Hand-over after the visit to the field station on the marsh reserve

The station teaches ecology students, who now wade in to watch animals and banks. They want a floating tracked robot, steered by radio, that crosses marsh, streams and small ponds and sends back a live picture. We would build five a year, to order.

What they need:
- It leaves the bank, swims and climbs out again with nobody touching it. The water is shallow and full of weed and reeds, so nothing may stand up or hang out to catch them.
- It travels in a van locker of 750 x 520 x 220 mm. Two people lift it: 25 kg at most, without payload.
- On land it carries 10 kg of instruments on its deck. Afloat it carries 1 kg, with the camera's lens and any hatch above still water.
- It does at least 6 km/h on firm ground. Fully laden it climbs a 20 degree bank 3 m long.
- One charge lasts four hours on level ground at a 5 km/h walk. Their field gear is 24 V, and this should be too.
- The hull is tight to IP67. It has to stand -20 °C in winter and +70 °C when left in the sun.
- Commands come from their laptop, which speaks RS232. If the link drops, or somebody presses a stop on the robot, it halts within 2 m on level ground.
- Students will mend it with hand tools. Wheels and their mountings must come off without opening the hull.

Price: middle of the range. They compare us with hobby kits on one side and survey robots on the other, so sound bought parts are fine and showpieces are not.

On our side, we are a small sheet and machining shop. We can't laminate glass fibre, and five a year won't pay for moulds.

# The design

**What the marsh and the van ask**

- Bank, laden: I allow 20 kg for the robot. 30 kg x 9.81 x sin 20° = 101 N. With rolling resistance taken as a tenth of the weight on the ground, another 28 N, each track must pull 64 N.
- Level ground, empty: 20 x 9.81 x 0.1 = 20 N.
- Afloat with 1 kg: 21 litres just to float, and about 26 for a useful reserve.

**From bank to water**

1. **The tracks also paddle.** A propeller would need its own motor, seal and guard, and would sit where weed wraps round it. On the bank both drives would be needed at once. Tracks swim slowly, which watching animals allows.

2. **Width is shared between hull and tracks.** The plates are 95 mm wide. On 286 mm between the end wheels, the laden robot presses with 294 N / (2 x 95 x 286) = 5.4 kPa. The hull is 236 mm wide, 642 long and 104 deep, about 15 litres. If the hull alone gave 26 litres by width, it would be 236 x 26/15.1 = 406 mm wide, and the robot 628 mm. That misses the locker.

3. **Foam gives the missing lift.** A pontoon reaches 40 mm below the keel and adds about 4.2 litres. More closed-cell PVC foam fills the wheels, the room beside the sprockets and the room behind the wheels. The total is an estimated 26.6 litres. A 1.5 mm ABS skid takes stones off the pontoon. The price is ground clearance: 24 mm.

4. **The hull is bonded ABS.** An aluminium hull would screen the radios and force aerials outside, into the reeds. Deck and tub are 4 mm sheet, bent hot. They close onto 8 mm side walls, whose spigots leave a 1 mm glue gap for what the bends stray. A 6 mm doubler laps the bow seam and a 3 mm plate the stern seam.

5. **One flush hatch, 180 x 370 mm.** Motors, packs and electronics all pass through its 150 x 340 mm opening. Its sponge gasket is squeezed from 5 to 3.5 mm. Hinges and latch stay lower than the tracks' top, and the stop button is sunk in a well in the stern deck. The smooth hull offers no grip for lifting and no hold for lashings, so four eyes for 25 mm webbing stand beside the hatch, 6.5 mm high. They are bent from 1.5 mm stainless sheet, and each has two M4 screws into inserts in the hatch rim. If only two eyes carry the robot, each screw takes 196/4 = 49 N.

**Pull and sealing**

6. **One 100 W, 24 V motor a side, with a 5:1 belt.** Direct drive gives 0.35 N m / 0.0364 m = 9.6 N a track, far below 64. With 15 and 75 teeth and 95% efficiency the sprocket gets 0.35 x 5 x 0.95 = 1.66 N m, or about 45 N. At the drivers' 12 A limit it is 94 N, allowed for 5 s. Speed is 2,750/5 x 0.2286 m = 126 m/min, or 7.5 km/h.

7. **One turning shaft passes each wall.** It is 12 mm hardened stainless 420, in two 6001 bearings 46 mm apart, with two radial seals on the water side. The peak pull acts 69 mm outside the outer bearing: 94 x 69 = 6.5 N m, or 38 N/mm² in bending, before the track's own tension. The pulley is a bell over the bearing barrel, so the belt pulls between the bearings.

8. **Chain tracks with 55 plates each.** Two stainless chains of 12.7 mm pitch carry a plate on every second link. A 5 mm pin in each plate runs in the 7 mm gap of the twin wheels and keeps the track on. Nine-tooth sprockets engage every second link.

9. **The idler axle slides 14 mm.** It has 4 mm forward for wear and 10 mm back. When wear has brought the idler to its forward stop, taking out one plate's pitch moves it about 13.7 mm back, which just fits. The axle's slots cross the wall near the waterline, and plastic wall and aluminium frame expand differently. So a 4 mm sponge ring, squeezed to 2.8, seals between them.

**Ground and service**

10. **Three sprung twin wheels a side.** Wheels are 125 mm, on trailing arms with 15 mm of lift. The preload is about 2 x 40 + 4 x 50 = 280 N, against 294 N laden, so the robot hardly sinks under its payload. On the upper stops clearance falls to 9 mm.

11. **The running gear stands on a 6 mm aluminium frame outside each wall.** Its posts screw onto clinched studs. With the track opened, wheels, arms and springs come off from outside. So do the arms' pivot pins, which nuts inside the hull would tie to the hatch: they screw 14 mm deep into closed aluminium sleeves, bonded into the walls with a flange on the inner face.

**Energy, trim and stopping**

12. **Two 12 V, 9 Ah NiMH packs in series: 216 Wh.** They lie aft, so that the bow and its camera ride high.

13. **The stop circuit is one series loop.** Stop button and both motors' thermal switches feed a relay's coil. The controller drops the relay after 0.5 s without a command. The drivers keep their logic supply and brake by shorting the motors. Plugs for switches have odd pole counts and those for loads even ones, so neither fits the other's socket.

**Bought parts and wiring**

- Motors, belts, pinions, chains, bearings, seals, packs, RS232 radio modems, video sender and receiver, sealed camera, bilge pump, hinges, latch, breather, webbing straps.
- Power goes through a 25 A fuse, main switch and relay to the two drivers.
- Aerials lie under the plastic foredeck. No cable runs outside or crosses a turning joint. Motor leads have slack for belt tensioning.

**Making five a year without moulds**

- Hull skins, doubler, skid and bow covers: laser-cut sheet, bent hot over forms.
- Side walls, hatch rim, hinge pads and PVC foam: routed.
- Frames, hatch, tray and sprockets: laser-cut aluminium, drilled or finished where needed.
- Deck eyes: laser-cut stainless sheet, bent cold.
- Shafts, hubs, posts, pivot sleeves and pulleys: turned. Arms and road wheels: milled.
- Track plates: sawn from flat bar and drilled in a jig for an even pitch.
- Button well, hinge backings and camera saddles: printed in PA12.

**Order of assembly**

1. Fit inserts and camera to the doubler; bond flange rings, pivot sleeves and tension blocks to the walls.
2. Bond the hull, paint it, add pontoon, skid, covers and deck eyes, and leak-test the seams with the openings plugged.
3. Bolt on one frame, pass the idler axle through, bolt on the other.
4. Screw in the drive flanges, built up on the bench.
5. Fit pulleys through the hatch, then the stop button, motors, belts and tensioner.
6. Glue on the side floats; add springs, arms, wheels, rollers, remaining floats and sprockets.
7. Lay the chains, bolt on the plates, tension both tracks.
8. Fit pump, tray, packs and wiring, then the hatch.

**Check against the brief**

- Bank to water and out again unaided, with a live picture: to be tested. So is the swimming speed, which decides how strong a stream it can cross.
- Locker: met, 656 x 458 x 186 mm over plates and end screws, against 750 x 520 x 220.
- Mass: met on the estimate of 20 kg against 25; to be weighed. Two people lift it by webbing straps through the four deck eyes; the straps go with each robot.
- 10 kg on land: to be tested. The springs carry it and the deck eyes take its lashings, but the load stands on the hatch, whose sag is unproved.
- 1 kg afloat: to be tested. The lens is estimated 11 mm above still water empty and 6 mm with 1 kg, so ripples will wet it. The hatch's height above still water isn't shown, and has to be worked out from the trim.
- 6 km/h: met, 7.5 at rated motor speed. Laden on the level, a track needs 30 x 9.81 x 0.1 / 2 = 15 N of its rated 45.
- Bank: met on pull, 94 N against 64; 3 m takes 3 s even at 1 m/s. On a climb of more than 5 s the pull falls to 45 N and it stalls; how long motors and drivers can hold 64 N must be worked out with the heat sink. Grip is to be tested.
- Four hours: to be tested. Empty, 20 N x 1.39 m/s at an assumed 60% efficiency, plus 8 W of electronics, is 54 W, which leaves no margin. Laden it is 76 W and 2.8 hours: missed. The packs must hold over 76 x 4 = 304 Wh, plus what the released brakes draw; a second set of the same cells weighs 3.2 kg and would sink the robot about 16 mm, with 6 mm to spare. Protected lithium-ion packs must replace them: at some 120 Wh/kg, 304 Wh weigh 2.5 kg, but cells that stand 70 °C must still be found.
- 24 V and RS232: met on the robot. A matching modem and a video receiver for the laptop go with each robot.
- IP67: to be tested.
- -20 to +70 °C: missed at the hot end. In 45 °C hull air a driver transistor is estimated at 157 °C, over its 150 °C limit. It must be measured on the first robot. A heat sink on the tray must cut its rise from 112 K to under 150 - 70 = 80 K. Its size, and the heat's way to it from the board, have to be worked out. The cold end is to be tested: cell capacity, seals and glued joints at -20 °C.
- Halt within 2 m: to be tested. The 0.5 s delay alone uses 1.05 m.
- Hand-tool repair from outside: met for wheels, arms, springs and the arms' pivot pins, which a deep 17 mm socket turns. The grip of the pins' sleeves in the walls is to be tested.
- Weed and reeds: to be tested. The latch stands 13 mm above the deck and the eyes 6.5 mm, the open tracks can pick up weed, and the low belly may ground on tussocks.
- Price: not costed, so middle of the range isn't shown; parts and shop hours must be priced before release.

Other trade-offs: there is no holding brake, so holding on a slope is missed: the stopped robot creeps. Each track needs a spring-applied brake, released through the relay, that holds over 101/2 = 51 N. The motors stand 6 mm apart, so it must go on the drive shafts, whose inner ends are 82 mm apart; its mounting, its release and its fit beside the stop button have to be worked out. The uncooled hull makes rated motor load a short-time duty, whose length has still to be worked out from the motors' heating. The hinge pads thin to 0.8 mm at one edge.

Lithium-ion packs, heat sink and brakes aren't in the model that follows yet. All three hold up its release: with them, mass, lens height and running time must be worked out again. Before release, eyes and sleeves must also be pull-tested on samples, and the sleeves tested against turning.

design.py (build123d, millimetres) builds the pieces and their assembly, and ends with product, the parts list, where each made piece names the folder of its shop programs. Its other words: bodies: what moves as one, the first standing still; joins: how the copies of a body hold; joints: a tree, each at 0 in the pose drawn; stops: copies that meet at the end of a range; couples: gears, screws, belts and cables; rolls: how it runs on the floor; springs: their two ends; cables: drawn only; order: each copy with the way it comes from, and how far; show: about six seconds of the product at work; along: threaded on before the wire is fixed; carries: the load of its use; yearly: how many are made in a year; spec: the ratings, loads, sizes and flows of such a product; drives: what moves each axis; tools: tool points with their payload. Part 1 of 4:

FILE: design.py
"""A floating tracked robot. x runs across the hull, y from the bow to the stern, z up."""

from collections import defaultdict
from functools import cache
from math import asin, atan2, cos, degrees, dist, pi, radians, sin, sqrt, tan

from build123d import *


HULL_X, DECK_Z, KEEL_Z, SKIN = 118, 168, 64, 4
NOSE_R, NOSE = 40, (-275, 121)
FORE_R, FORE_SLOPE = 250, 12
FOOT_R, FOOT_SLOPE = 60, 20
BOW_SEAM = -52  # degrees above the nose's tip
TRANSOM_Y, STERN_R, HEEL_R, STERN_SEAM_Z = 327, 50, 24, 97
WALL, WALL_LIP, WALL_EDGE_R = 8, 2.5, 2
BOND_GAP, WALL_LEAD = 1, 1.5  # gap-filling methacrylate takes up what the hot-bent skin strays
SKIN_X, INNER_X = HULL_X - WALL_LIP, HULL_X - WALL
DOUBLER, DOUBLER_X, DOUBLER_ARC = 6, 106, (40, FOOT_SLOPE - 90)
TRANSOM_PLATE = (2 * DOUBLER_X, 18, 3)
FLOOR_T, FLOOR_X, FLOOR_Y, SUMP_W, SUMP_Y, FLOOR_WINDOW = 6, 78, (-185, 165), 40, -80, (112, 140)
FLOOR_Z = KEEL_Z + SKIN + FLOOR_T
FORE_FLAT = (DECK_Z - NOSE[1] - NOSE_R * cos(radians(FORE_SLOPE)) - FORE_R * (1 - cos(radians(FORE_SLOPE)))) / sin(radians(FORE_SLOPE))
FORE_Y = NOSE[0] + (FORE_R - NOSE_R) * sin(radians(FORE_SLOPE)) + FORE_FLAT * cos(radians(FORE_SLOPE))
FOOT_FLAT = (NOSE[1] - KEEL_Z - NOSE_R * cos(radians(FOOT_SLOPE)) - FOOT_R * (1 - cos(radians(FOOT_SLOPE)))) / sin(radians(FOOT_SLOPE))
FOOT_Y = NOSE[0] + (FOOT_R - NOSE_R) * sin(radians(FOOT_SLOPE)) + FOOT_FLAT * cos(radians(FOOT_SLOPE))

# Pontoon and floats are closed-cell PVC foam of 50 kg/m3. With them the robot swims bow up, with lens, hatch and stern deck dry.
# Its 10 kg of payload are for land only: afloat it carries 1 kg
PONTOON_T, PONTOON_LAYERS, PONTOON_BOW = 59, 4, (-292, 75)
PONTOON_Z, PONTOON_SLOPE, PONTOON_R, SKID_T = 24, 28, 60, 1.5
PONTOON_HEEL_Y, PONTOON_HEEL_SLOPE, PONTOON_END = 190, 30, 4  # the heel rises with the tracks and stays inside their outline
PONTOON_FOOT_Y = PONTOON_BOW[0] + (PONTOON_BOW[1] - PONTOON_Z) / tan(radians(PONTOON_SLOPE))
PONTOON_BACK = PONTOON_HEEL_Y + (KEEL_Z - PONTOON_END - PONTOON_Z) / tan(radians(PONTOON_HEEL_SLOPE))

# Bow covers: widths at top and bottom, and half the distance between their upper and their lower screws
COVER_T, COVER_R, COVER_ARC, COVER_SCREW_ARC, COVER_X = 2, 5, (32, -50), (24, -42), 67.5
SIDE_COVER, MIDDLE_COVER = ((76, 39), (29, 14.5)), ((39, 75), (14.5, 29.5))
COVER_DIP = (8, 11, 2)  # of the top edge between its ears: width of an ear, length of its slope, depth
CAMERA_ARC, CAMERA_SLOT = 0, (11, 5)
LENS_D, SADDLE, SADDLE_R, CAMERA, CAMERA_EARS = 8, (9, 14), 24, (20, 8), 30
COVER_SCREWS = [(x + way * half, arc) for x, cover in ((-COVER_X, SIDE_COVER), (0, MIDDLE_COVER), (COVER_X, SIDE_COVER))
                for half, arc in zip(cover[1], COVER_SCREW_ARC) for way in (-1, 1)]

# Hatch, hinges and latch
HATCH_W, HATCH_L, HATCH_T, HATCH_Y, HATCH_GAP, HATCH_R = 180, 370, 3, -9, 1, 3
SEAT, GASKET_W, GASKET_T, GASKET_SET = 15, 6, 5, 3.5  # soft sponge, ASTM D1056 2A1: squeezed by 30%, it loads the latch with 60 N
RIB, RIB_X, RIB_Y = (10, 15, 2), 73, 164  # angles that keep the hatch flat on its gasket
RIM_T, RIM_X, RIM_Y = 6, 106, (-219, 210)
RIM_Z, SEAT_Z = DECK_Z - SKIN - RIM_T, DECK_Z - HATCH_T - GASKET_SET
HINGE_X, HINGE_Y, LEAF, LEAF_T, KNUCKLE_D = 59, -195.5, (30, 67), 2, 6
LEAF_HOLES = [(-7.5, 17), (7.5, 17), (0, 38), (0, 56)]
PAD_FRONT, PAD_W, PAD_FLARE = -266, 54, 37
PAD_BACK = -240  # the pads end in a step instead of a feather edge
BACKING_W, BACKING_Y, BACKING_Z = 30, (-260, -224), 154
LATCH_Y, LATCH_REACH, LATCH_R, LATCH_RAMP = 192, 16, 11, (4, 3.2)  # the ramp under its nose: inner radius and rise
# Deck eyes for straps and lashings of 25 mm webbing: width and length, then half the length of the arch and the room under it
EYE_X, EYE_Y, EYE, EYE_ARCH, EYE_SCREW_Y = 99, (-120, 150), (14, 62), (14, 5), 25

# Tracks. The chain is ISO 606 081 with a tab on every outer link
TRACK_X, PLATES, PLATE, PLATE_EDGE_R, PLATE_SCREW_X = 179, 55, (95, 24, 2.5), 1, 35.5
PITCH, ROLLER_D, CHAIN_GAP, LINK_H, LINK_T, TAB_H, CHAIN_X = 12.7, 7.75, 3.3, 9.9, 1, 6.5, 43
TAB_HOLE, GUIDE_D, GUIDE_NECK_D, GUIDE_L = 3.2, 5, 5.1, 12  # a pin in each plate runs in the grooves of wheels and rollers
GUIDE_H = GUIDE_L - PLATE[2]
TEETH, SPROCKET_T, TOOTH_H, SEAT_R, GULLET_R, SPROCKET_PCD = 9, 3, 5, 3.95, 6, 39
TOOTH_RELIEF, RELIEF_ANGLE = 0.9, 30  # on both sides of each tip; ISO 606 asks 0.06 pitches for this chain
PITCH_R = PITCH / 2 / sin(pi / TEETH / 2)
TIP_R = PITCH_R * cos(pi / TEETH / 2) + TOOTH_H
RELIEF_R = TIP_R - TOOTH_RELIEF / tan(radians(RELIEF_ANGLE))
AXLE_Z, DRIVE_Y = 119, 284
HUB_L, HUB_FLANGE_D, HUB_FLANGE_T, HUB_WAIST_D, HUB_PILOT_D = 90, 48, 6, 26, 30
HUB_FACE, HUB_X = CHAIN_X - SPROCKET_T / 2, TRACK_X - HUB_L / 2

# Road wheels and return rollers
WHEEL_D, WHEEL_W, WHEEL_GAP, WHEEL_LEAD, WHEEL_RIM, WHEEL_PITCH = 125, 24.5, 7, 3, 6, 143
WHEEL_WEB, WHEEL_BOSS_D, WHEEL_PCD = (12, 15), 50, 39
WHEEL_HUB_D, WHEEL_HUB_L, WHEEL_BORE, WHEEL_COLLAR, WHEEL_SPACER = 26, 44, 19, (30, 4), (13, 10.2)
WHEEL_Y, WHEEL_Z, WHEEL_FACE = [-WHEEL_PITCH, 0, WHEEL_PITCH], PLATE[2] + WHEEL_D / 2, WHEEL_GAP / 2 + WHEEL_W
RETURN_D, RETURN_Y, RETURN_Z, RETURN_RECESS = 38, (-121, 180), 163, (30, 10)
RETURN_WAIST_D, RETURN_GAP, RETURN_AXLE_D = 17, 9, 8
RETURN_NECK_D, RETURN_NECK_W = 10, 12  # the inner chain passes through a groove in the axle's hexagon

# Closed-cell foam in the wheels, beside the sprockets and round the drive hubs. Each float: its box from the side, and its rod
CORE_T, CORE_REBATE, HUB_FLOAT_D, HUB_FLOAT_L, HUB_FLOAT_HOLE = 12, (104, 4), 58, 70, 6
FLOAT_T, FLOAT_X, FLOAT_GAP, FLOAT_ROD_D, FLOAT_GRIP, FLOAT_THREAD = 75, 142, 4, 10, 0.3, 11
FLOATS = {"Bow float": ((-246, -168), (84, 155), (-201, 119)), "Stern float": ((198, 252), (76, 156), (227, 116))}
FLOAT_RODS = [rod for _, _, rod in FLOATS.values()]
# Two side floats lie on each frame, behind the wheels. Their common outline keeps off the lower run, the ports and the motors' screws
SIDE_FLOAT_Y, SIDE_FLOAT_Z, SIDE_FLOAT_R = (-155, 210), (38, 148), 3
SIDE_FLOAT_HEEL, SIDE_FLOAT_SHOULDER = (46, 22), (32, 44)  # length and height of the two corners that are cut off aft
SIDE_FLOAT_STUDS, SIDE_FLOAT_HOLE = ([(-118, 139), (-40, 125)], [(103, 125), (189, 85)]), 5.4  # two studs in the frame locate each, and take knocks off its glue

# Side frames and suspension. The arms trail, and lift the wheels by 15 mm, until the front one is just under its return roller
FRAME_T, FRAME_H, LUG_R = 6, 58, 8
FRAME_X = HULL_X + FRAME_T
SIDE_FLOAT_T = TRACK_X - WHEEL_FACE - FLOAT_GAP - FRAME_X
FRAME_WINDOWS, FRAME_WINDOW_H = [(-156, -131), (-105, -49), (-14, 12), (38, 94), (129, 182), (192, 214)], 38
STUD_D, STUD_L, POST_AF, POST_THREAD = 5, 15, 12, 11
LEG_L, LEG_SPREAD, LEG_W, LEG_T, LEG_FILLET, ARM_SWING = 50, 40, 20, 8, 4, 22
ARM_X, ARM_HUB_L, ARM_BORE = 129, 18, 14
ARM_FACE = ARM_X + ARM_HUB_L
PIVOT_D, PIVOT_AF, PIVOT_SLEEVE, BUSH_L, BUSH_FLANGE = 12, 17, (16, 10.2), 7, (20, 1)
PIVOT_FLANGE, PIVOT_REACH, PIVOT_FLOOR = (26, 2), 10, 2  # of the pivot's sleeve, inside the wall
LEG_DY, LEG_DZ = LEG_L * sin(radians(LEG_SPREAD)), LEG_L * cos(radians(LEG_SPREAD))
PIVOTS = [(y - LEG_DY, WHEEL_Z + LEG_DZ) for y in WHEEL_Y]
STOP_D, STOP_SEAT_D, STOP_L = 18, 8, 10
FREE_SWING = 19  # here the arm meets its rubber stop, which cushions the rest of the swing
STOP_REACH = (STOP_D + LEG_W) / 2 / sin(radians(LEG_SPREAD - FREE_SWING / 2))
STOPS = [(y + STOP_REACH * sin(radians(FREE_SWING / 2)), z - STOP_REACH * cos(radians(FREE_SWING / 2))) for y, z in PIVOTS]
# A front arm's spring leg is cranked up, clear of the inner chain even where a step presses that in: length to the crank, distance and spread of its pin
CRANK_L, FRONT_LEG_L, FRONT_LEG_SPREAD = 32, 38, 65
SPRING_LEGS = [(FRONT_LEG_L, FRONT_LEG_SPREAD), (LEG_L, LEG_SPREAD), (LEG_L, LEG_SPREAD)]
# Springs of 10 N/mm: the front wheels take 40 to 130 N between their stops, the others 50 to 200 N
SPRING_D, SPRING_WIRE, SPRING_COILS, SPRING_STRETCH, SPRING_GROOVE = 14, 2.5, 24, 3.5, (7, 3)
FRONT_SPRING_WIRE, FRONT_SPRING_COILS, FRONT_SPRING_REACH = 2.3, 16, 54.5
SPRING_PIN_AF, SPRING_LIP = 9, (8.5, 4)  # the spring's loop slips over the lip, and its end coil clears the hexagon
SPRING_REACH, SPRING_LEANS = 77, (107, 135, 135)  # from pin to pin, and its angle at each wheel
SPRING_REACHES = (FRONT_SPRING_REACH, SPRING_REACH, SPRING_REACH)
SPRING_L = SPRING_REACH + SPRING_GROOVE[0] + 2 * SPRING_WIRE  # over both hooks
FRONT_SPRING_L = FRONT_SPRING_REACH + SPRING_GROOVE[0] + 2 * FRONT_SPRING_WIRE
SPRING_X = (FRAME_X + ARM_FACE - LEG_T) / 2
SPRING_PIN_HEX = SPRING_X - FRAME_X - SPRING_GROOVE[1] / 2

# Track tensioner
IDLER_AXLE_D, IDLER_JOURNAL_D, SHAFT_D, SLIP, BEARING_SLIP, TENSION_RANGE = 20, 15, 12, 0.04, 0.02, (-4, 10)
CLAMP_D, CLAMP_T, CLAMP_BOSS_D, CLAMP_NOSE_D, CLAMP_BORE, SLOT_SEAL_T, SLOT_SEAL_SET = 64, 3, 24, 17.5, 15.1, 4, 2.6
CLAMP_X = FRAME_X + SLOT_SEAL_SET
WALL_SEAL, WALL_RECESS_D, WALL_SEAL_SET = (50, 36), 51, 2.8  # a ring of the same sponge lies between wall and frame, round the slot
O_RING, O_GROOVE = 1.5, (17.4, 2)  # ISO 3601, squeezed by a fifth
BLOCK, BLOCK_Y, BLOCK_SCREW_Z, JACK = (16, 16, 38), -200, 13, (6, 120)
IDLER_SPACER, IDLER_BORE, END_THREAD = (18, 15.2), 21, 17

# Stainless bearings with two rubber seals: bore, outside, width, outside of the inner ring
B6900, B6001, B6802 = (10, 22, 6, 13.8), (12, 28, 8, 17.1), (15, 24, 5, 17.9)
PRESS, PLASTIC_PRESS, SEAT_FREE = 0.01, 0.08, 0.1  # interference of the seats, and their depth beyond a spacer's end
WHEEL_SEAT_D, DRIVE_SEAT_D, IDLER_SEAT_D, JOURNAL_D = B6900[1] - PRESS, B6001[1] - PRESS, B6802[1] - PRESS, SHAFT_D + PRESS

# Posts and axles, measured from the face that they stand on; a stud is diameter, pitch and length
PIVOT_STUD, AXLE_STUD, AXLE_AF, AXLE_THREAD = (10, 1.5, 20), (8, 1, LEG_T + 5), 14, 10.5
PIVOT_HEX, PIVOT_CLIP = ARM_X - BUSH_FLANGE[1] - FRAME_X, ARM_FACE + BUSH_FLANGE[1] + 0.1 - FRAME_X
RETURN_SEAT, RETURN_CLIP = (TRACK_X + way * (WHEEL_FACE - RETURN_RECESS[1] + 0.2) - FRAME_X for way in (-1, 1))
WHEEL_SEAT, WHEEL_END = TRACK_X - WHEEL_HUB_L / 2 - ARM_FACE, TRACK_X + WHEEL_HUB_L / 2 - 0.5 - ARM_FACE
RETURN_HEX, WHEEL_HEX, STOP_SEAT = RETURN_SEAT - 8, WHEEL_SEAT - 4, ARM_FACE - LEG_T - 1 - FRAME_X

# Drive
FLANGE_D, FLANGE_T, FLANGE_PCD, FLANGE_RING_T, BARREL_D, BARREL_X, FLANGE_NOSE = 58, 5, 45, 8, 34, 56.5, (30, 3.5)
LIP_SEAL, SEALS_X, BEARINGS_X = (12, 22, 7), (117, 124), (60, 106)  # DIN 3760 seals
CIRCLIP, SHAFT_CLIP = (29.4, 1.2), (11.5, 1)  # groove and thickness of a DIN 472 and a DIN 471 ring
SLEEVE_D, SLEEVE_BORE, COLLAR_L = 15, 12.2, 4
SHOULDER_X, SHAFT_COLLAR, LIP_BORE = BEARINGS_X[1] + B6001[2], (16, 2), 18
PULLEY_HUB, PULLEY_WEB, PULLEY_CUP, PULLEY_RIM_BORE, PULLEY_FACE, PINION_FACE, BELT_X = (26, 14), 3, (43, 39), 62, 9.5, 10.5, 92.5
PULLEY_X, PINION_CLIP_X = BEARINGS_X[0] - SHAFT_CLIP[1] - COLLAR_L - PULLEY_HUB[1], BELT_X + PINION_FACE / 2 + 1
KEY, KEYWAY_W, KEYWAY_DEPTH, CROSS_PIN_D = (4, 10), 3.98, (2.5, 1.8), 4  # DIN 6885 key, P9 in the shaft
KEY_X, SET_SCREW_X, SET_SCREW = PULLEY_X + PULLEY_HUB[1] / 2, PULLEY_X + 6, (4, 6)
BELT_PITCH, BELT_TEETH, BELT_W, BELT_BACK, CORD, GROOVE = 3, 110, 9, 1.27, 0.38, (2.1, 1.2)  # 3 mm GT
# 7.5 km/h, and 45 N a track at rated current, 94 N at the drivers' limit. A pinion of 30 teeth with a belt of 116 gives 15 km/h, for swimming
PINION_TEETH, PULLEY_TEETH = 15, 75
PINION_R, PULLEY_R = (n * BELT_PITCH / 2 / pi for n in (PINION_TEETH, PULLEY_TEETH))
MOTOR_D, MOTOR_L, MOTOR_X, MOTOR_Z, MOTOR_PCD, MOTOR_PILOT, MOTOR_SHAFT = 68, 78, 81, 114, 42, 22, (8, 20, 0.8)  # shaft: diameter, length, flat
VOLTS, MOTOR_RPM, MOTOR_NM, MOTOR_A, LIMIT_A, BELT_EFFICIENCY = 24, 2750, 0.35, 5.8, 12, 0.95
CUT_OUT, CUT_OUT_X, CUT_OUT_ANGLE = (20, 7.5, 4), 40, 125  # the thermal switch on each motor's can
MOTOR_PLATE = [(-28, -28, 20), (20, -41, 20), (64.5, -41, 8), (34.5, 41, 8), (-28, 41, 25)]  # corners and their radii
MOTOR_PLATE_T, MOTOR_POST_D, MOTOR_RANGE = 4, 12, (-3, 7)
POST_PAIRS, POST_SPACING = [(18, 33), (42, -33)], 22  # from the motor's axis; their screws lie clear of wheel, roller and sprocket
POSTS = [(y + way * POST_SPACING / 2, z) for y, z in POST_PAIRS for way in (-1, 1)]
STRIP, STRIP_T, SEAL_T, SEAL_SET = (54, 16), 3, 2, 1.6
STRIP_X = INNER_X - SEAL_SET - STRIP_T
MOTOR_POST_L = STRIP_X - MOTOR_X - MOTOR_PLATE_T

# Batteries, radios and boards
SHEET, BEND_R = 1.5, 1.5
PACK, PACK_Y, PACK_SOCKET, XT60, XT60_POLES = (67, 166, 62), 55, (24, -58), (16, 16, 8), 7.2  # the packs lie aft, so that the bow rides high
PACK_X = PACK[0] / 2
PACK_Z, STRAP_W, STRAP_FOOT, STRAP_SCREW_Y, PACK_PAD, PACK_PAD_SET = FLOOR_Z + SHEET, 30, 17, 96, (30, 150, 3), 2
CRADLE_X, CRADLE_LIP, CRADLE_L = PACK[0] + SHEET + 0.1, 15, 202
CRADLE_BODY_X, STRAP_LEG, STRAP_TOP = PACK_X + STRAP_W / 2, PACK[1] / 2 + 0.5 + SHEET / 2, PACK[2] + PACK_PAD_SET + SHEET / 2
STRAP_SCREWS = [(way * PACK_X, PACK_Y + end * STRAP_SCREW_Y) for way in (1, -1) for end in (-1, 1)]
MODEM, MODEM_AT, SENDER, SENDER_AT, EAR = (48, 34, 17), (30, -220), (34, 28, 13), (-38, -220), 5
RADIO_SCREWS = [(x + way * (box[0] / 2 + EAR), y) for box, (x, y) in ((MODEM, MODEM_AT), (SENDER, SENDER_AT)) for way in (-1, 1)]
TRAY, TRAY_T, TRAY_Y, TRAY_RISE, TRAY_NOSE = (144, 126), 2, -112, 35, 65
BOARD_RISE, BOARD_T, BOARD_EDGE, BOARD_CORNER, BOARD_HOLE = 6, 1.6, 4, 2, 3.2
TRAY_Z = FLOOR_Z + TRAY_RISE + TRAY_T
TRAY_SCREWS = [(way * (TRAY[0] / 2 - 6), TRAY_Y + end * (TRAY[1] / 2 - 6)) for way in (1, -1) for end in (-1, 1)]
CONTROLLER, CONTROLLER_AT, DRIVER, DRIVER_AT = (80, 68), (-20, TRAY_Y - 27), (58, 52), [(way * 31, TRAY_Y + 37) for way in (1, -1)]
RELAY_AT, RELAY_SCREW, SWITCH_AT, FUSE_AT, FUSE_EARS = (40, TRAY_Y - 6), (61, TRAY_Y - 6), (40, TRAY_Y - 32), (41, TRAY_Y - 52), 30
PUMP_AT, PUMP_FEET, STRAINER_AT = (-10, TRAY_Y - 8), 40, (0, 290)
CLIP_H, WALL_CLIPS, DECK_CLIP = 6, [(0, 143), (85, 143)], (-22, 226)
TRIM, TRIM_WALL, TRIM_Y = (30, 2), 1, (TRAY_Y - 30, TRAY_Y - 78)  # where the supply leads pass the tray's edge
SHOULDER, BUTTON_D, WELL_ANGLE = (TRANSOM_Y - STERN_R, DECK_Z - STERN_R), 16, 45  # the stop button is sunk into the stern deck, and pressed from above
WELL_D, WELL_WALL, WELL_FLOOR, WELL_FLANGE = 40, 2, (28, 31), (52, 2)
PORT_AT, PORT_D = (-170, 136), 8  # above the waterline: the pump's outlet on the right side, a breather on the left
PUMP_SCREWS = [(PUMP_AT[0], PUMP_AT[1] + way * PUMP_FEET / 2) for way in (-1, 1)]
FUSE_SCREWS = [(FUSE_AT[0] + way * FUSE_EARS / 2, FUSE_AT[1]) for way in (-1, 1)]
# JST XH sockets: what they serve, poles, place on the board. Switches have odd pole counts and loads even ones, so neither's plug fits the other's socket
CONTROLLER_SOCKETS = {"radio": (4, (-24, -28)), "video": (2, (-9, -28)), "pump": (2, (7, -28)), "right driver": (6, (-21, 28)), "left driver": (6, (-1, 28)),
                      "stop": (3, (16, 28)), "relay": (2, (27, 28)), "right heat": (5, (-27, 19)), "left heat": (3, (-1, 19))}
CONTROLLER_TERMINAL = (22, -28)
DRIVER_SOCKET, DRIVER_TERMINALS, TERMINAL_PITCH, XH_PITCH = (6, (0, -21)), {"supply": (-11, 20), "motor": (11, 20)}, 7.5, 2.5

CLEAR = {3: 3.4, 4: 4.5, 5: 5.5, 6: 6.6, 8: 8.5, 10: 10.5}
INSERT_D = {3: 4, 4: 5}
SINK = 2.24  # ISO 10642 head over thread
LOW = (Align.CENTER, Align.CENTER, Align.MIN)
HIGH = (Align.CENTER, Align.CENTER, Align.MAX)


# ---------------------------------------------------------------- Layout of chains and belts

def polar(centre, radius, angle):
    return centre[0] + radius * cos(radians(angle)), centre[1] + radius * sin(radians(angle))


def bearing_of(a, b):
    return degrees(atan2(b[1] - a[1], b[0] - a[0]))


def wrapped(wheels):
    """A band laid anticlockwise round wheels (centre, radius): for each, the angle where it runs on, its sweep, and the straight that follows."""
    pairs = list(zip(wheels, wheels[1:] + wheels[:1]))
    leaves = [bearing_of(a, b) + degrees(asin((r - s) / dist(a, b))) - 90 for (a, r), (b, s) in pairs]
    return [(a, r, leaves[k - 1] % 360, (leaves[k] - leaves[k - 1]) % 360, sqrt(dist(a, b) ** 2 - (r - s) ** 2)) for k, ((a, r), (b, s)) in enumerate(pairs)]


def band_length(band):
    return sum(r * radians(sweep) + straight for _, r, _, sweep, straight in band)


def on_band(band, run, inward=0):
    run %= band_length(band)
    for centre, r, start, sweep, straight in band:
        if run <= r * radians(sweep):
            return polar(centre, r - inward, start + degrees(run / r))
        run -= r * radians(sweep)
        if run <= straight + 1e-9:
            return polar(polar(centre, r - inward, start + sweep), run, start + sweep + 90)
        run -= straight


def root_of(error, low, high):
    """Where a falling function passes zero."""
    for _ in range(32):
        middle = (low + high) / 2
        low, high = (middle, high) if error(middle) > 0 else (low, middle)
    return middle


def track_band(idler_y, front, rear):
    """The line of the chain's pins, with the end wheels at these places."""
    wheel_r, return_r = WHEEL_D / 2 - TAB_H, RETURN_D / 2 - TAB_H + 0.6
    return wrapped([(rear, wheel_r), ((DRIVE_Y, AXLE_Z), PITCH_R), ((RETURN_Y[1], RETURN_Z), return_r), ((RETURN_Y[0], RETURN_Z), return_r),
                    ((idler_y, AXLE_Z), PITCH_R), (front, wheel_r)])


def wheels_at(swing):
    return [polar(pivot, LEG_L, 270 + LEG_SPREAD + swing) for pivot in PIVOTS]


def tips_at(swing):
    """Where the springs hook onto the arms."""
    return [polar(pivot, length, 270 - spread + swing) for pivot, (length, spread) in zip(PIVOTS, SPRING_LEGS)]


def chain_on(idler_y):
    """The chain's pins round the running gear, and by how much they fall short of closing the loop. A plate lies flat under each end wheel."""
    flat = (round(2 * WHEEL_PITCH / (2 * PITCH)) + 0.5) * PITCH
    band = track_band(idler_y, (-flat, WHEEL_Z), (flat, WHEEL_Z))
    pins, run = [], -PITCH
    for _ in range(2 * PLATES):
        pins.append(on_band(band, run))
        run += PITCH
        for _ in range(3):
            run += PITCH - dist(pins[-1], on_band(band, run))
    return pins, band_length(band) - PITCH - run


def belt_on(motor_y):
    return wrapped([((motor_y, MOTOR_Z), PINION_R), ((DRIVE_Y, AXLE_Z), PULLEY_R)])


# The tensioner and the motor adjusters stand where the chains and the belts are taut.
IDLER_Y = root_of(lambda y: chain_on(y)[1], -300, -270)
MOTOR_Y = root_of(lambda y: band_length(belt_on(y)) - BELT_TEETH * BELT_PITCH, 170, 220)
IDLER, DRIVE, MOTOR = (IDLER_Y, AXLE_Z), (DRIVE_Y, AXLE_Z), (MOTOR_Y, MOTOR_Z)
PINS, BELT = chain_on(IDLER_Y)[0], belt_on(MOTOR_Y)
LINKS = [(((a[0] + b[0]) / 2, (a[1] + b[1]) / 2), bearing_of(a, b)) for a, b in zip(PINS, PINS[1:] + PINS[:1])]

# How far each sprocket is turned, so that its teeth stand in the inner links; pulley, belt and pinion follow the drive sprocket.
IDLER_TURN, DRIVE_TURN = (next(heading - 180 for middle, heading in LINKS[1::2] if abs(dist(middle, at) - PITCH_R * cos(pi / TEETH / 2)) < 1e-4) for at in (IDLER, DRIVE))
DRIVE_TURN = 60 + (DRIVE_TURN - 60) % (360 / TEETH)  # the pulley's set screw looks toward the hatch
FIRST_RIB = (PINION_R * radians(BELT[0][3]) + BELT[0][4] + PULLEY_R * radians(DRIVE_TURN + 90 - BELT[1][2])) % BELT_PITCH
PINION_TURN = BELT[0][2] + degrees(FIRST_RIB / PINION_R) - 90
BELT_RIBS = [on_band(BELT, FIRST_RIB + k * BELT_PITCH, CORD + GROOVE[1] - GROOVE[0] / 2) for k in range(BELT_TEETH)]

# With both end wheels on their stops the track is slack, and its upper run hangs in arcs of this radius.
TAUT, BUMPED = (track_band(IDLER_Y, *wheels_at(swing)[::2]) for swing in (0, ARM_SWING))
SAG_R = sqrt((RETURN_Y[1] - RETURN_Y[0]) ** 3 / 24 / (band_length(TAUT) - band_length(BUMPED)))
SAG_CENTRES = [polar(polar(centre, r + sqrt(SAG_R ** 2 - span ** 2 / 4), start + sweep), span / 2, start + sweep + 90) for centre, r, start, sweep, span in TAUT[1:4]]

ANCHORS = [polar(tip, reach, lean) for tip, reach, lean in zip(tips_at(0), SPRING_REACHES, SPRING_LEANS)]
IDLER_SLOT = (IDLER_Y + sum(TENSION_RANGE) / 2, AXLE_Z)
FLANGE_BOLTS = [polar(DRIVE, FLANGE_PCD / 2, 45 + 90 * k) for k in range(4)]
MOTOR_POSTS = [(MOTOR_Y + y, MOTOR_Z + z) for y, z in POSTS]
BLOCK_BOLTS = [(BLOCK_Y, AXLE_Z + up * BLOCK_SCREW_Z) for up in (-1, 1)]
FRAME_STUDS = STOPS + ANCHORS + FLOAT_RODS + [(y, RETURN_Z) for y in RETURN_Y] + [at for pair in SIDE_FLOAT_STUDS for at in pair]
WALL_HOLES = {BARREL_D + 0.5: [DRIVE], CLEAR[5]: FLANGE_BOLTS, CLEAR[4]: BLOCK_BOLTS}
DECK_SCREWS = [(way * HINGE_X + x, HINGE_Y - y) for way in (1, -1) for x, y in LEAF_HOLES]
HATCH_SCREWS = [(way * HINGE_X + x, HINGE_Y + y) for way in (1, -1) for x, y in LEAF_HOLES]
FLOOR_INSERTS = STRAP_SCREWS + TRAY_SCREWS + PUMP_SCREWS
EYE_PLACES = [(way * EYE_X, y) for way in (1, -1) for y in EYE_Y]
EYE_SCREWS = [(x, y + end * EYE_SCREW_Y) for x, y in EYE_PLACES for end in (-1, 1)]


def board_holes(size, at=(0, 0)):
    return [(at[0] + way * (size[0] / 2 - BOARD_EDGE), at[1] + end * (size[1] / 2 - BOARD_EDGE)) for way in (-1, 1) for end in (-1, 1)]


BOARD_SCREWS = board_holes(CONTROLLER, CONTROLLER_AT) + [at for middle in DRIVER_AT for at in board_holes(DRIVER, middle)]


# ---------------------------------------------------------------- Sketches

def half_section(*points):
    """Radius and height of each corner of a round piece."""
    with BuildSketch(Plane.XZ, mode=Mode.PRIVATE) as section:
        Polygon(*points, align=None)
    return section.sketch


def stepped(start, *steps):
    """Half section of a shaft or a bore that begins at start: diameter and end of each step."""
    points = [(0, start)]
    for d, end in steps:
        points += [(d / 2, points[-1][1]), (d / 2, end)]
    return half_section(*points, (0, points[-1][1]))


def rims(part, *circles):
    """The round edges about z of the given diameters and heights."""
    return [e for e in part.edges().filter_by(GeomType.CIRCLE) for d, z in circles
            if abs(e.radius - d / 2) < 0.005 and (e.arc_center - Vector(0, 0, z)).length < 0.005]


def rounded(*corners):
    """An outline through corners (x, y, radius)."""
    with BuildSketch(mode=Mode.PRIVATE) as outline:
        Polygon(*[corner[:2] for corner in corners], align=None)
        for x, y, r in corners:
            if r:
                fillet(outline.vertices().sort_by_distance((x, y, 0))[0], r)
    return outline.sketch


def hull_section(inset=0):
    """The hull from the side, this far under its outer face."""
    with BuildSketch(mode=Mode.PRIVATE) as section:
        with BuildLine():
            nose = CenterArc(NOSE, NOSE_R - inset, 90 + FORE_SLOPE, 180 - FORE_SLOPE - FOOT_SLOPE)
            foot = CenterArc((FOOT_Y, KEEL_Z + FOOT_R), FOOT_R - inset, 270 - FOOT_SLOPE, FOOT_SLOPE)
            heel = CenterArc((TRANSOM_Y - HEEL_R, KEEL_Z + HEEL_R), HEEL_R - inset, 270, 90)
            stern = CenterArc((TRANSOM_Y - STERN_R, DECK_Z - STERN_R), STERN_R - inset, 0, 90)
            fore = CenterArc((FORE_Y, DECK_Z - FORE_R), FORE_R - inset, 90, FORE_SLOPE)
            for a, b in ((nose, foot), (foot, heel), (heel, stern), (stern, fore), (fore, nose)):
                Line(a @ 1, b @ 0)
        make_face()
    return section.sketch


def skin_section(mode):
    """The skin from the side: what lies under the two seams (INTERSECT), or above them (SUBTRACT)."""
    tip = polar(NOSE, 2 * NOSE_R, 180 - BOW_SEAM)
    with BuildSketch(Plane.YZ, mode=Mode.PRIVATE) as section:
        add(hull_section())
        add(hull_section(SKIN), mode=Mode.SUBTRACT)
        Polygon(tip, (tip[0], 0), (2 * TRANSOM_Y, 0), (2 * TRANSOM_Y, STERN_SEAM_Z), (0, STERN_SEAM_Z), NOSE, align=None, mode=mode)
    return section.sketch


def nose_section(radius, thickness, top, bottom):
    """A strip that is bent round the nose, about the nose's own axis."""
    with BuildSketch(Plane.YZ, mode=Mode.PRIVATE) as section:
        with BuildLine():
            inner, outer = (CenterArc((0, 0), r, 180 - top, top - bottom) for r in (radius, radius + thickness))
            Line(inner @ 0, outer @ 0)
            Line(inner @ 1, outer @ 1)
        make_face()
    return section.sketch


def on_nose(x, arc, radius, centre=NOSE):
    """A plane that looks out from the nose, arc degrees above its tip."""
    return Plane((x, *polar(centre, radius, 180 - arc)), (1, 0, 0), (0, *polar((0, 0), 1, 180 - arc)))


def on_shoulder(radius):
    """A plane that looks up and aft from the round of the stern deck."""
    return Plane((0, *polar(SHOULDER, radius, WELL_ANGLE)), (1, 0, 0), (0, *polar((0, 0), 1, WELL_ANGLE)))


def slots(places, travel, width, play):
    """Slots in which what stands at these places has its travel."""
    with BuildSketch(mode=Mode.PRIVATE) as sketch:
        with Locations(*[(y + sum(travel) / 2, z) for y, z in places]):
            SlotCenterToCenter(travel[1] - travel[0] - play, width)
    return sketch.sketch


def side_openings(pivot, port, axle):
    """What passes through a side wall and its frame; the two differ in these three widths."""
    with BuildSketch(mode=Mode.PRIVATE) as openings:
        for d, places in [*WALL_HOLES.items(), (pivot, PIVOTS), (port, [PORT_AT])]:
            with Locations(*places):
                Circle(d / 2)
        add(slots([IDLER], TENSION_RANGE, axle, 0.3))
        add(slots(MOTOR_POSTS, MOTOR_RANGE, CLEAR[5], 0.5))
    return openings.sketch


def wall_openings():
    return side_openings(PIVOT_SLEEVE[0] + 0.2, CLEAR[PORT_D], IDLER_AXLE_D + 1)


def suspension_room(n):
    """What an arm and its spring sweep, with a gap all round. It is open below, so that mud and stones fall out."""
    pivot, anchor = PIVOTS[n], ANCHORS[n]
    tip, swung_tip, axle, swung_axle = (places(swing)[n] for places in (tips_at, wheels_at) for swing in (0, ARM_SWING))
    with BuildSketch(mode=Mode.PRIVATE) as arm:
        Polygon(pivot, tip, swung_tip, (swung_tip[0], 0), (axle[0], 0), axle, swung_axle, align=None)
        offset(amount=LEG_W / 2 + FLOAT_GAP)
    with BuildSketch(mode=Mode.PRIVATE) as spring:
        Polygon(anchor, tip, swung_tip, align=None)
        offset(amount=SPRING_D / 2 + FLOAT_GAP)
    return arm.sketch + spring.sketch


def pontoon_line(inset):
    """Corners of the pontoon's underside, this far above the skid's outer face."""
    (y, z), fore, aft = PONTOON_BOW, radians(PONTOON_SLOPE), radians(PONTOON_HEEL_SLOPE)
    return [(y + inset * sin(fore), z + inset * cos(fore), 0), (PONTOON_FOOT_Y + inset * tan(fore / 2), PONTOON_Z + inset, PONTOON_R - inset),
            (PONTOON_HEEL_Y - inset * tan(aft / 2), PONTOON_Z + inset, PONTOON_R - inset), (PONTOON_BACK - inset * sin(aft), KEEL_Z - PONTOON_END + inset * cos(aft), 0)]


# ---------------------------------------------------------------- Hull

def make_deck():
    with BuildPart() as deck:
        extrude(skin_section(Mode.SUBTRACT), SKIN_X, both=True)
        with BuildSketch(Plane.XY.offset(DECK_Z)):
            with Locations((0, HATCH_Y)):
                RectangleRounded(HATCH_W + 2 * HATCH_GAP, HATCH_L + 2 * HATCH_GAP, HATCH_R + HATCH_GAP)
            with Locations((0, LATCH_Y)):
                Circle(CLEAR[10] / 2)
            with Locations(*EYE_SCREWS):
                Circle(CLEAR[4] / 2)
            with Locations(*DECK_SCREWS):
                Circle(CLEAR[3] / 2)
        extrude(amount=-3 * SKIN, mode=Mode.SUBTRACT)
        holes = [(on_nose(x, arc, NOSE_R), CLEAR[4]) for x, arc in COVER_SCREWS] + [(on_nose(0, CAMERA_ARC, NOSE_R), LENS_D)]
        for plane, d in holes + [(on_shoulder(STERN_R), WELL_D + 0.5)]:
            with Locations(plane):
                Hole(d / 2, 3 * SKIN)
    return deck.part


def make_tub():
    with BuildPart() as tub:
        extrude(skin_section(Mode.INTERSECT), SKIN_X, both=True)
    return tub.part


def make_side_wall(side):
    """A spigot carries the skin, and a lip with a round edge closes it off."""
    with BuildPart() as wall:
        extrude(hull_section(SKIN + BOND_GAP), WALL - WALL_LIP, dir=(0, 0, 1))
        chamfer(wall.edges().group_by(Axis.Z)[0], WALL_LEAD)
        extrude(Plane.XY.offset(WALL - WALL_LIP) * hull_section(), WALL_LIP, dir=(0, 0, 1))
        fillet(wall.edges().group_by(Axis.Z)[-1], WALL_EDGE_R)
        extrude(wall_openings(), WALL, mode=Mode.SUBTRACT)
        with Locations((*IDLER_SLOT, WALL)):
            Cylinder(WALL_RECESS_D / 2, WALL_SEAL_SET, align=HIGH, mode=Mode.SUBTRACT)
        if side < 0:
            mirror(about=Plane.XY, mode=Mode.REPLACE)
    return wall.part


def make_bow_doubler():
    """Laps the bow seam, and holds the camera and the inserts for the cover screws."""
    with BuildPart() as doubler:
        extrude(nose_section(NOSE_R - SKIN - DOUBLER, DOUBLER, *DOUBLER_ARC), DOUBLER_X, both=True)
        for x, arc, d in [(x, arc, INSERT_D[4]) for x, arc in COVER_SCREWS] + [(0, CAMERA_ARC, LENS_D + 0.5)]:
            with Locations(on_nose(x, arc, NOSE_R - SKIN, (0, 0))):
                Hole(d / 2, 2 * DOUBLER)
    return doubler.part


def make_pontoon_layer():
    """Lies under the hull, and lifts camera, hatch and the tracks' upper runs out of the water."""
    line = pontoon_line(SKID_T)
    with BuildPart() as layer:
        with BuildSketch():
            add(rounded(*line, (line[-1][0], NOSE[1], 0), (line[0][0], NOSE[1], 0)))
            add(hull_section(), mode=Mode.SUBTRACT)
        extrude(amount=PONTOON_T)
    return layer.part


def make_skid():
    """A skin that takes stones and kerbs off the pontoon's foam."""
    with BuildPart() as skid:
        extrude(Plane.YZ * rounded(*pontoon_line(0), *reversed(pontoon_line(SKID_T))), PONTOON_LAYERS * PONTOON_T / 2, both=True)
    return skid.part


def make_transom_plate():
    """Laps the stern seam."""
    with BuildPart() as plate:
        with BuildSketch():
            RectangleRounded(*TRANSOM_PLATE[:2], 3)
        extrude(amount=TRANSOM_PLATE[2])
    return plate.part


def make_button_well():
    """Its flange lies on the round of the stern deck; its rim stands above the button all round."""
    (under, floor), (flange_d, flange_t) = WELL_FLOOR, WELL_FLANGE
    top = STERN_R + 2 * flange_t
    with BuildPart() as well:
        revolve(stepped(under, (flange_d, top)))
        Cylinder(STERN_R, 2 * flange_d, rotation=(0, 90, 0), mode=Mode.SUBTRACT)
        revolve(stepped(under, (WELL_D, top)))
        Cylinder(STERN_R + flange_t, 2 * flange_d, rotation=(0, 90, 0), mode=Mode.INTERSECT)
        revolve(stepped(under, (BUTTON_D + 0.4, floor), (WELL_D - 2 * WELL_WALL, top)), mode=Mode.SUBTRACT)
    return well.part


def make_floor_board():
    """Stiffens the bottom; its long cut-out is the sump, which drains to the stern and takes the suction hose."""
    with BuildPart() as board:
        with BuildSketch():
            with Locations((0, sum(FLOOR_Y) / 2)):
                RectangleRounded(2 * FLOOR_X, FLOOR_Y[1] - FLOOR_Y[0], 10)
            with Locations((0, FLOOR_Y[1])):
                RectangleRounded(SUMP_W, 2 * (FLOOR_Y[1] - SUMP_Y), 10, mode=Mode.SUBTRACT)
            with Locations((0, PACK_Y)):
                RectangleRounded(*FLOOR_WINDOW, 10, mode=Mode.SUBTRACT)
        extrude(amount=FLOOR_T)
        with Locations(*FLOOR_INSERTS):
            Hole(INSERT_D[4] / 2)
    return board.part


def make_hatch_rim():
    with BuildPart() as rim:
        with BuildSketch():
            with Locations((0, sum(RIM_Y) / 2)):
                RectangleRounded(2 * RIM_X, RIM_Y[1] - RIM_Y[0], 6)
            with Locations((0, HATCH_Y)):
                RectangleRounded(HATCH_W - 2 * SEAT, HATCH_L - 2 * SEAT, 6, mode=Mode.SUBTRACT)
        extrude(amount=RIM_T)
        with BuildSketch(Plane.XY.offset(SEAT_Z - RIM_Z)):
            with Locations((0, HATCH_Y)):
                RectangleRounded(HATCH_W + 2 * HATCH_GAP, HATCH_L + 2 * HATCH_GAP, HATCH_R + HATCH_GAP)
        extrude(amount=RIM_T, mode=Mode.SUBTRACT)
        with Locations(*EYE_SCREWS):
            Hole(INSERT_D[4] / 2)
        with Locations(*[at for at in DECK_SCREWS if at[1] > RIM_Y[0]]):
            Hole(INSERT_D[3] / 2)
        with Locations((0, LATCH_Y)):
            Hole(CLEAR[10] / 2)
    return rim.part


def make_hinge_pad():
    """A wedge that levels the falling foredeck under a hinge."""
    flare = (PAD_BACK - PAD_FRONT) * tan(radians(PAD_FLARE))
    with BuildPart() as pad:
        plan = rounded((-PAD_W / 2, PAD_FRONT, 3), (PAD_W / 2, PAD_FRONT, 3), (PAD_W / 2 + flare, PAD_BACK, 1), (-PAD_W / 2 - flare, PAD_BACK, 1))
        extrude(plan, 2 * SKIN, dir=(0, 0, -1))
        with BuildSketch(Plane.YZ):
            with Locations((FORE_Y, -FORE_R)):
                Circle(FORE_R)
        extrude(amount=HULL_X, both=True, mode=Mode.SUBTRACT)
        with Locations((0, HINGE_Y - LEAF_HOLES[-1][1])):
            Hole(CLEAR[3] / 2, 2 * SKIN)
    return pad.part


def make_hinge_backing():
    """Holds the inserts for a hinge's screws under the foredeck."""
    with BuildPart() as backing:
        with BuildSketch():
            with Locations((0, sum(BACKING_Y) / 2)):
                RectangleRounded(BACKING_W, BACKING_Y[1] - BACKING_Y[0], 4)
        extrude(amount=DECK_Z - BACKING_Z)
        with BuildSketch(Plane.YZ):
            with Locations((FORE_Y, DECK_Z - FORE_R - BACKING_Z)):
                Circle(FORE_R - SKIN)
        extrude(amount=BACKING_W, both=True, mode=Mode.INTERSECT)
        with Locations(*[(x, HINGE_Y - y) for x, y in LEAF_HOLES[2:]]):
            Hole(INSERT_D[3] / 2)
    return backing.part


def cover_dip(width):
    """Corners of the hollow between a cover's ears, from the middle of its top edge."""
    ear, slope, depth = COVER_DIP
    half = [(width / 2 - ear, 0), (width / 2 - ear - slope, -depth)]
    return half + [(-x, y) for x, y in reversed(half)]

def make_bow_cover(widths, screws, window=False):
    """The middle cover has the camera's window, the others have ears."""
    top, bottom = COVER_ARC
    with BuildPart() as cover:
        for share in (-0.05, 0.15, 0.35, 0.5, 0.65, 0.85, 1.05):
            face = on_nose(0, top + share * (bottom - top), NOSE_R, (0, 0))
            with BuildSketch(Plane(face.origin, face.x_dir, face.y_dir)):
                Rectangle(widths[0] + share * (widths[1] - widths[0]), 4 * COVER_T)
        loft()
        extrude(nose_section(NOSE_R, COVER_T, top, bottom), max(widths), both=True, mode=Mode.INTERSECT)
        fillet(cover.edges().sort_by(SortBy.LENGTH)[:4], COVER_R)
        with Locations(*[on_nose(way * x, arc, NOSE_R, (0, 0)) for x, arc in zip(screws, COVER_SCREW_ARC) for way in (-1, 1)]):
            Cylinder(CLEAR[4] / 2, 4 * COVER_T, mode=Mode.SUBTRACT)
        with BuildSketch(on_nose(0, CAMERA_ARC if window else top, NOSE_R, (0, 0))):
            if window:
                SlotOverall(*CAMERA_SLOT)
            else:
                Polygon(*cover_dip(widths[0]), align=None)
        extrude(amount=2 * COVER_T, both=True, mode=Mode.SUBTRACT)
    return cover.part


def make_side_cover():
    return make_bow_cover(*SIDE_COVER)


def make_middle_cover():
    return make_bow_cover(*MIDDLE_COVER, window=True)


def make_hatch():
    with BuildPart() as hatch:
        with BuildSketch():
            RectangleRounded(HATCH_W, HATCH_L, HATCH_R)
        extrude(amount=HATCH_T)
        with Locations(*[(x, y - HATCH_Y) for x, y in HATCH_SCREWS]):
            Hole(1.5)
    return hatch.part


def make_rib(length):
    """An angle along y; its flange at z = 0 is bonded under the hatch."""
    flange, web, wall = RIB
    with BuildPart() as rib:
        with BuildSketch(Plane.XZ):
            Polygon((0, 0), (0, web), (wall, web), (wall, wall), (flange, wall), (flange, 0), align=None)
        extrude(amount=length / 2, both=True)
    return rib.part


def make_long_rib():
    return make_rib(2 * RIB_Y)


def make_cross_rib():
    return make_rib(2 * (RIB_X - RIB[0]) - 1)


def make_hatch_gasket():
    with BuildPart() as gasket:
        with BuildSketch():
            RectangleRounded(HATCH_W, HATCH_L, HATCH_R)
            RectangleRounded(HATCH_W - 2 * GASKET_W, HATCH_L - 2 * GASKET_W, HATCH_R, mode=Mode.SUBTRACT)
        extrude(amount=GASKET_T)
    return gasket.part


def make_hinge_leaf(outer):
    """One leaf of the bought strap hinge. The leaf with the two outer knuckles carries the pin."""
    width, length = LEAF
    with BuildPart() as leaf:
        plan = rounded((-width / 2, 0, 0), (width / 2, 0, 0), (width / 2, length, 10), (-width / 2, length, 10))
        extrude(Plane.XY.offset(-KNUCKLE_D / 2) * plan, LEAF_T)
        Cylinder(KNUCKLE_D / 2, width, rotation=(0, 90, 0))
        with Locations(*([(0, 0, 0)] if outer else [(way * width / 2, 0, 0) for way in (-1, 1)])):
            Box(width / 2 + 0.2, KNUCKLE_D + 2, KNUCKLE_D + 2, mode=Mode.SUBTRACT)
        Cylinder(1.5 if outer else 1.55, width, rotation=(0, 90, 0), mode=Mode.ADD if outer else Mode.SUBTRACT)
        with Locations(*[(x, y, LEAF_T - KNUCKLE_D / 2) for x, y in LEAF_HOLES]):
            CounterSinkHole(CLEAR[3] / 2, 3 * SINK / 2, LEAF_T, 90)
    return leaf.part


def make_latch_lever():
    """The bought turn latch: its nose rides up over the hatch on a ramp, its handle rises and curls aside."""
    with BuildPart() as lever:
        with BuildSketch():
            with Locations((0, -LATCH_REACH / 2)):
                SlotCenterToCenter(LATCH_REACH, 2 * LATCH_R, rotation=90)
            with BuildLine():
                curl = CenterArc((-34, 6), 35, -10, 85)
            trace(line_width=16)
            with Locations(curl @ 1):
                Circle(8)
        extrude(amount=17)
        with BuildSketch(Plane.YZ):
            add(rounded((-30, 0, 0), (11.5, 0, 0), (20, 6, 8), (55, 6, 0), (55, 13, 0), (20, 13, 25), (-4, 9, 25), (-30, 9, 0)))
        extrude(amount=50, both=True, mode=Mode.INTERSECT)
        ramp = Pos(0, -LATCH_REACH) * half_section((LATCH_RAMP[0], 0), (LATCH_R + 0.5, 0), (LATCH_R + 0.5, LATCH_RAMP[1]))
        revolve(ramp, Axis((0, -LATCH_REACH, 0), (0, 0, -1)), 180, mode=Mode.SUBTRACT)
        extrude([ramp.face(), ramp.face().mirror(Plane.YZ)], LATCH_REACH - LATCH_R, dir=(0, 1, 0), mode=Mode.SUBTRACT)
        Cylinder(9.2, 1.5, align=LOW, mode=Mode.SUBTRACT)
        revolve(stepped(-17.5, (6, 2)))
    return lever.part


def make_latch_bush():
    with BuildPart() as bush:
        revolve(stepped(-17.5, (10, 0), (18, 1.5)))
        Hole(3.03)
    return bush.part


def make_deck_eye():
    """Webbing passes under its arch, whose ends slope so that weed slides over."""
    arch, room = EYE_ARCH
    half = [(EYE[1] / 2, SHEET / 2), (arch + room, SHEET / 2), (arch, room + SHEET / 2)]
    with BuildPart() as eye:
        extrude(bent_strip(Plane.YZ, *half, *[(-y, z) for y, z in reversed(half)]), EYE[0] / 2, both=True)
        with GridLocations(0, 2 * EYE_SCREW_Y, 1, 2):
            Hole(CLEAR[4] / 2)
    return eye.part


def make_camera_saddle():
    """One under each ear of the camera, which lies between the two, clear of the idler axle."""
    depth = NOSE_R - SKIN - DOUBLER - SADDLE_R
    with BuildPart() as saddle:
        with BuildSketch():
            RectangleRounded(*SADDLE, 2)
        extrude(amount=depth)
        with Locations((0, 0, -SADDLE_R)):
            Cylinder(SADDLE_R + depth, 2 * SADDLE[0], rotation=(0, 90, 0), mode=Mode.INTERSECT)
        Hole(0.85, 2 * depth)
    return saddle.part


# ---------------------------------------------------------------- Running gear

def make_side_frame():
    top, bottom, ramp = AXLE_Z + FRAME_H / 2, AXLE_Z - FRAME_H / 2, 24
    (front, rear), upper, lower = RETURN_Y, *[(y + MOTOR_RANGE[1] + LUG_R, z) for y, z in MOTOR_POSTS[1::2]]
    lugs = [[(y - ramp - 8, bottom, 15), (y - LUG_R - 2, z - LUG_R, 8), (y + LUG_R + 2, z - LUG_R, 8), (y + ramp + 8, bottom, 15)] for y, z in STOPS]
    outline = rounded((IDLER_Y, top, 0), (IDLER_Y, bottom, 0), *lugs[0], *lugs[1], *lugs[2][:3],
                      (lower[0], lower[1] - LUG_R - 2, 10), (DRIVE_Y - 8, bottom, 5), (DRIVE_Y, bottom, 0), (DRIVE_Y, top, 0), (DRIVE_Y - ramp, top, 15),
                      (upper[0], upper[1] + LUG_R + 1, 15), (rear + LUG_R, RETURN_Z + LUG_R, 8), (rear - LUG_R - 2, RETURN_Z + LUG_R, 8), (rear - ramp - 12, top, 15),
                      (front + ramp, top, 15), (front + LUG_R + 1, RETURN_Z + LUG_R, 8), (front - LUG_R - 1, RETURN_Z + LUG_R, 8), (front - ramp, top, 15))
    with BuildPart() as frame:
        with BuildSketch():
            add(outline)
            with Locations(IDLER, DRIVE):
                Circle(FRAME_H / 2)
            for fore, aft in FRAME_WINDOWS:
                with Locations(((fore + aft) / 2, AXLE_Z)):
                    RectangleRounded(aft - fore, FRAME_WINDOW_H, 8, mode=Mode.SUBTRACT)
            add(side_openings(PIVOT_SLEEVE[1], PORT_D, IDLER_JOURNAL_D + 0.3), mode=Mode.SUBTRACT)
        extrude(amount=FRAME_T)
        with Locations(*FRAME_STUDS):
            Hole(STUD_D / 2)
    return frame.part


def make_track_plate():
    with BuildPart() as plate:
        with BuildSketch(Plane.YZ):
            RectangleRounded(PLATE[1], PLATE[2], PLATE_EDGE_R)
        extrude(amount=PLATE[0] / 2, both=True)
        with Locations(*[(way * PLATE_SCREW_X, 0, PLATE[2] / 2) for way in (-1, 1)]):
            CounterSinkHole(CLEAR[3] / 2, 3 * SINK / 2, PLATE[2], 90)
        Hole(GUIDE_D / 2)
    return plate.part


def make_guide_pin():
    """Its thin head and its knurled neck sink into the plate"""
    with BuildPart() as pin:
        revolve(stepped(-GUIDE_L, (GUIDE_D, -PLATE[2]), (GUIDE_NECK_D, 0)))
        chamfer(rims(pin, (GUIDE_D, -GUIDE_L)), 1)
    return pin.part


@cache
def make_chain_link(outer):
    near = CHAIN_GAP / 2 + (LINK_T + 0.15) * outer
    with BuildPart() as link:
        with BuildSketch(Plane.XY.offset(near), Plane.XY.offset(-near - LINK_T)):
            SlotCenterToCenter(PITCH, LINK_H - 1.2 * outer)
        extrude(amount=LINK_T)
        with GridLocations(PITCH, 0, 2, 1):
            Cylinder(1.8 if outer else ROLLER_D / 2, 2 * (near + LINK_T + 0.7) if outer else CHAIN_GAP)
        if outer:
            reach = CHAIN_X - PLATE_SCREW_X
            with BuildSketch(Plane.YZ):
                Polygon((0, -near), (-TAB_H, -near), (-TAB_H, -reach - 4), (LINK_T - TAB_H, -reach - 4), (LINK_T - TAB_H, -near - LINK_T), (0, -near - LINK_T), align=None)
            extrude(amount=4.5, both=True)
            with Locations(Plane.XZ * Pos(0, -reach, TAB_H)):
                Hole(TAB_HOLE / 2, 2 * LINK_T)
    return link.part


@cache
def make_chain(hand):
    """The bought chain as it lies on the running gear; hand says to which side its tabs point."""
    with BuildPart() as chain:
        add(make_chain(1) if hand < 0 else [Location(middle, heading) * make_chain_link(k % 2 == 0) for k, (middle, heading) in enumerate(LINKS)], clean=False)
        if hand < 0:
            mirror(about=Plane.XY, mode=Mode.REPLACE)
    return chain.part


def sprocket_outline():
    """A tooth for each inner link, and a gullet under each outer one."""
    flank, base = PITCH - SEAT_R, sqrt(PITCH_R ** 2 - PITCH ** 2 / 4)
    tip = sqrt(flank ** 2 - TOOTH_H ** 2) - PITCH / 2
    seat = [polar((0, 0), PITCH_R - SEAT_R, 90 + 90 / TEETH * k) for k in (-1, 1, 3)]
    with BuildLine(mode=Mode.PRIVATE) as tooth:
        RadiusArc(seat[0], (PITCH / 2 - SEAT_R, base), SEAT_R)
        RadiusArc((PITCH / 2 - SEAT_R, base), (tip, base + TOOTH_H), -flank)
        mirror(about=Plane.YZ)
        Line((tip, base + TOOTH_H), (-tip, base + TOOTH_H))
        RadiusArc(seat[1], seat[2], GULLET_R)
    with BuildSketch(mode=Mode.PRIVATE) as outline:
        make_face([edge.rotate(Axis.Z, 360 / TEETH * k) for k in range(TEETH) for edge in tooth.edges()])
        Circle(HUB_PILOT_D / 2 + 0.1, mode=Mode.SUBTRACT)
    return outline.sketch


def make_sprocket():
    """Its tips are bevelled on both sides, and lead the chain on."""
    reach = RELIEF_R + SPROCKET_T / 2 / tan(radians(RELIEF_ANGLE))
    with BuildPart() as sprocket:
        extrude(sprocket_outline(), SPROCKET_T, dir=(0, 0, -1))
        revolve(half_section((0, 0), (RELIEF_R, 0), (reach, -SPROCKET_T / 2), (RELIEF_R, -SPROCKET_T), (0, -SPROCKET_T)), mode=Mode.INTERSECT)
        with PolarLocations(SPROCKET_PCD / 2, 3, 90):
            CounterSinkHole(CLEAR[3] / 2, 3 * SINK / 2, SPROCKET_T, 90)
    return sprocket.part


def make_hub(*bore):
    """A spool with a pilot and three tapped holes for a sprocket at each end."""
    inner = HUB_FACE - HUB_FLANGE_T
    with BuildPart() as hub:
        revolve(stepped(-HUB_L / 2, (HUB_PILOT_D, -HUB_FACE), (HUB_FLANGE_D, -inner), (HUB_WAIST_D, inner), (HUB_FLANGE_D, HUB_FACE), (HUB_PILOT_D, HUB_L / 2)))
        revolve(stepped(-HUB_L / 2, *bore), mode=Mode.SUBTRACT)
        chamfer(rims(hub, *[(d, way * HUB_L / 2) for d in (HUB_PILOT_D, bore[0][0]) for way in (-1, 1)]), 0.5)
        with PolarLocations(SPROCKET_PCD / 2, 3, 90):
            Hole(1.5)
    return hub.part


def make_idler_hub():
    floor = HUB_L / 2 - B6802[2] - SEAT_FREE
    return make_hub((IDLER_SEAT_D, -floor), (IDLER_BORE, floor), (IDLER_SEAT_D, HUB_L / 2))


def make_drive_hub():
    with BuildPart() as hub:
        add(make_hub((SHAFT_D, HUB_L / 2)))
        with Locations(Plane.XZ):
            Hole(CROSS_PIN_D / 2, HUB_WAIST_D)
    return hub.part


def make_idler_axle():
    """Its shoulders stand against the frames' inner faces, and tie the two sides together."""
    end, journal = HUB_X + HUB_L - 0.5, IDLER_JOURNAL_D - BEARING_SLIP
    with BuildPart() as axle:
        revolve(stepped(-end, (journal, -HULL_X), (IDLER_AXLE_D, HULL_X), (journal, end)))
        chamfer(rims(axle, (journal, end), (journal, -end)), 0.8)
        with Locations(Plane.XY.offset(end), Plane.YX.offset(end)):
            Cylinder(3, END_THREAD, align=HIGH, mode=Mode.SUBTRACT)
    return axle.part


def make_sleeve(outside, bore, length):
    with BuildPart() as sleeve:
        with BuildSketch():
            Circle(outside / 2)
            Circle(bore / 2, mode=Mode.SUBTRACT)
        extrude(amount=length)
    return sleeve.part


def make_idler_spacer():
    return make_sleeve(*IDLER_SPACER, HUB_L - 2 * B6802[2])


def make_drive_spacer():
    return make_sleeve(SLEEVE_D, SLEEVE_BORE, BEARINGS_X[1] - BEARINGS_X[0] - B6001[2])


def make_collar():
    return make_sleeve(SLEEVE_D, SLEEVE_BORE, COLLAR_L)


def make_wheel_spacer():
    return make_sleeve(*WHEEL_SPACER, WHEEL_HUB_L - 2 * B6900[2])


def make_pivot_sleeve():
    """Tapped from outside and closed inside, so that the pivot pin comes out with the hull shut. z = 0 is the wall's inner face."""
    with BuildPart() as sleeve:
        revolve(stepped(-PIVOT_REACH, (PIVOT_SLEEVE[0], -PIVOT_FLANGE[1]), (PIVOT_FLANGE[0], 0), (PIVOT_SLEEVE[0], WALL)))
        revolve(stepped(PIVOT_FLOOR - PIVOT_REACH, (PIVOT_STUD[0], WALL)), mode=Mode.SUBTRACT)
    return sleeve.part


def make_clamp_plate():
    """z is the distance from the hull's middle. Its boss squeezes the frame against the axle's shoulder, and sets the squeeze of the sponge round it."""
    with BuildPart() as plate:
        revolve(stepped(FRAME_X, (CLAMP_BOSS_D, CLAMP_X), (CLAMP_D, CLAMP_X + CLAMP_T), (CLAMP_NOSE_D, HUB_X)))
        revolve(stepped(FRAME_X, (CLAMP_BORE, CLAMP_X), (O_GROOVE[0], CLAMP_X + O_GROOVE[1]), (CLAMP_BORE, HUB_X)), mode=Mode.SUBTRACT)
        chamfer(rims(plate, (CLAMP_BORE, FRAME_X)), 0.3)
    return plate.part
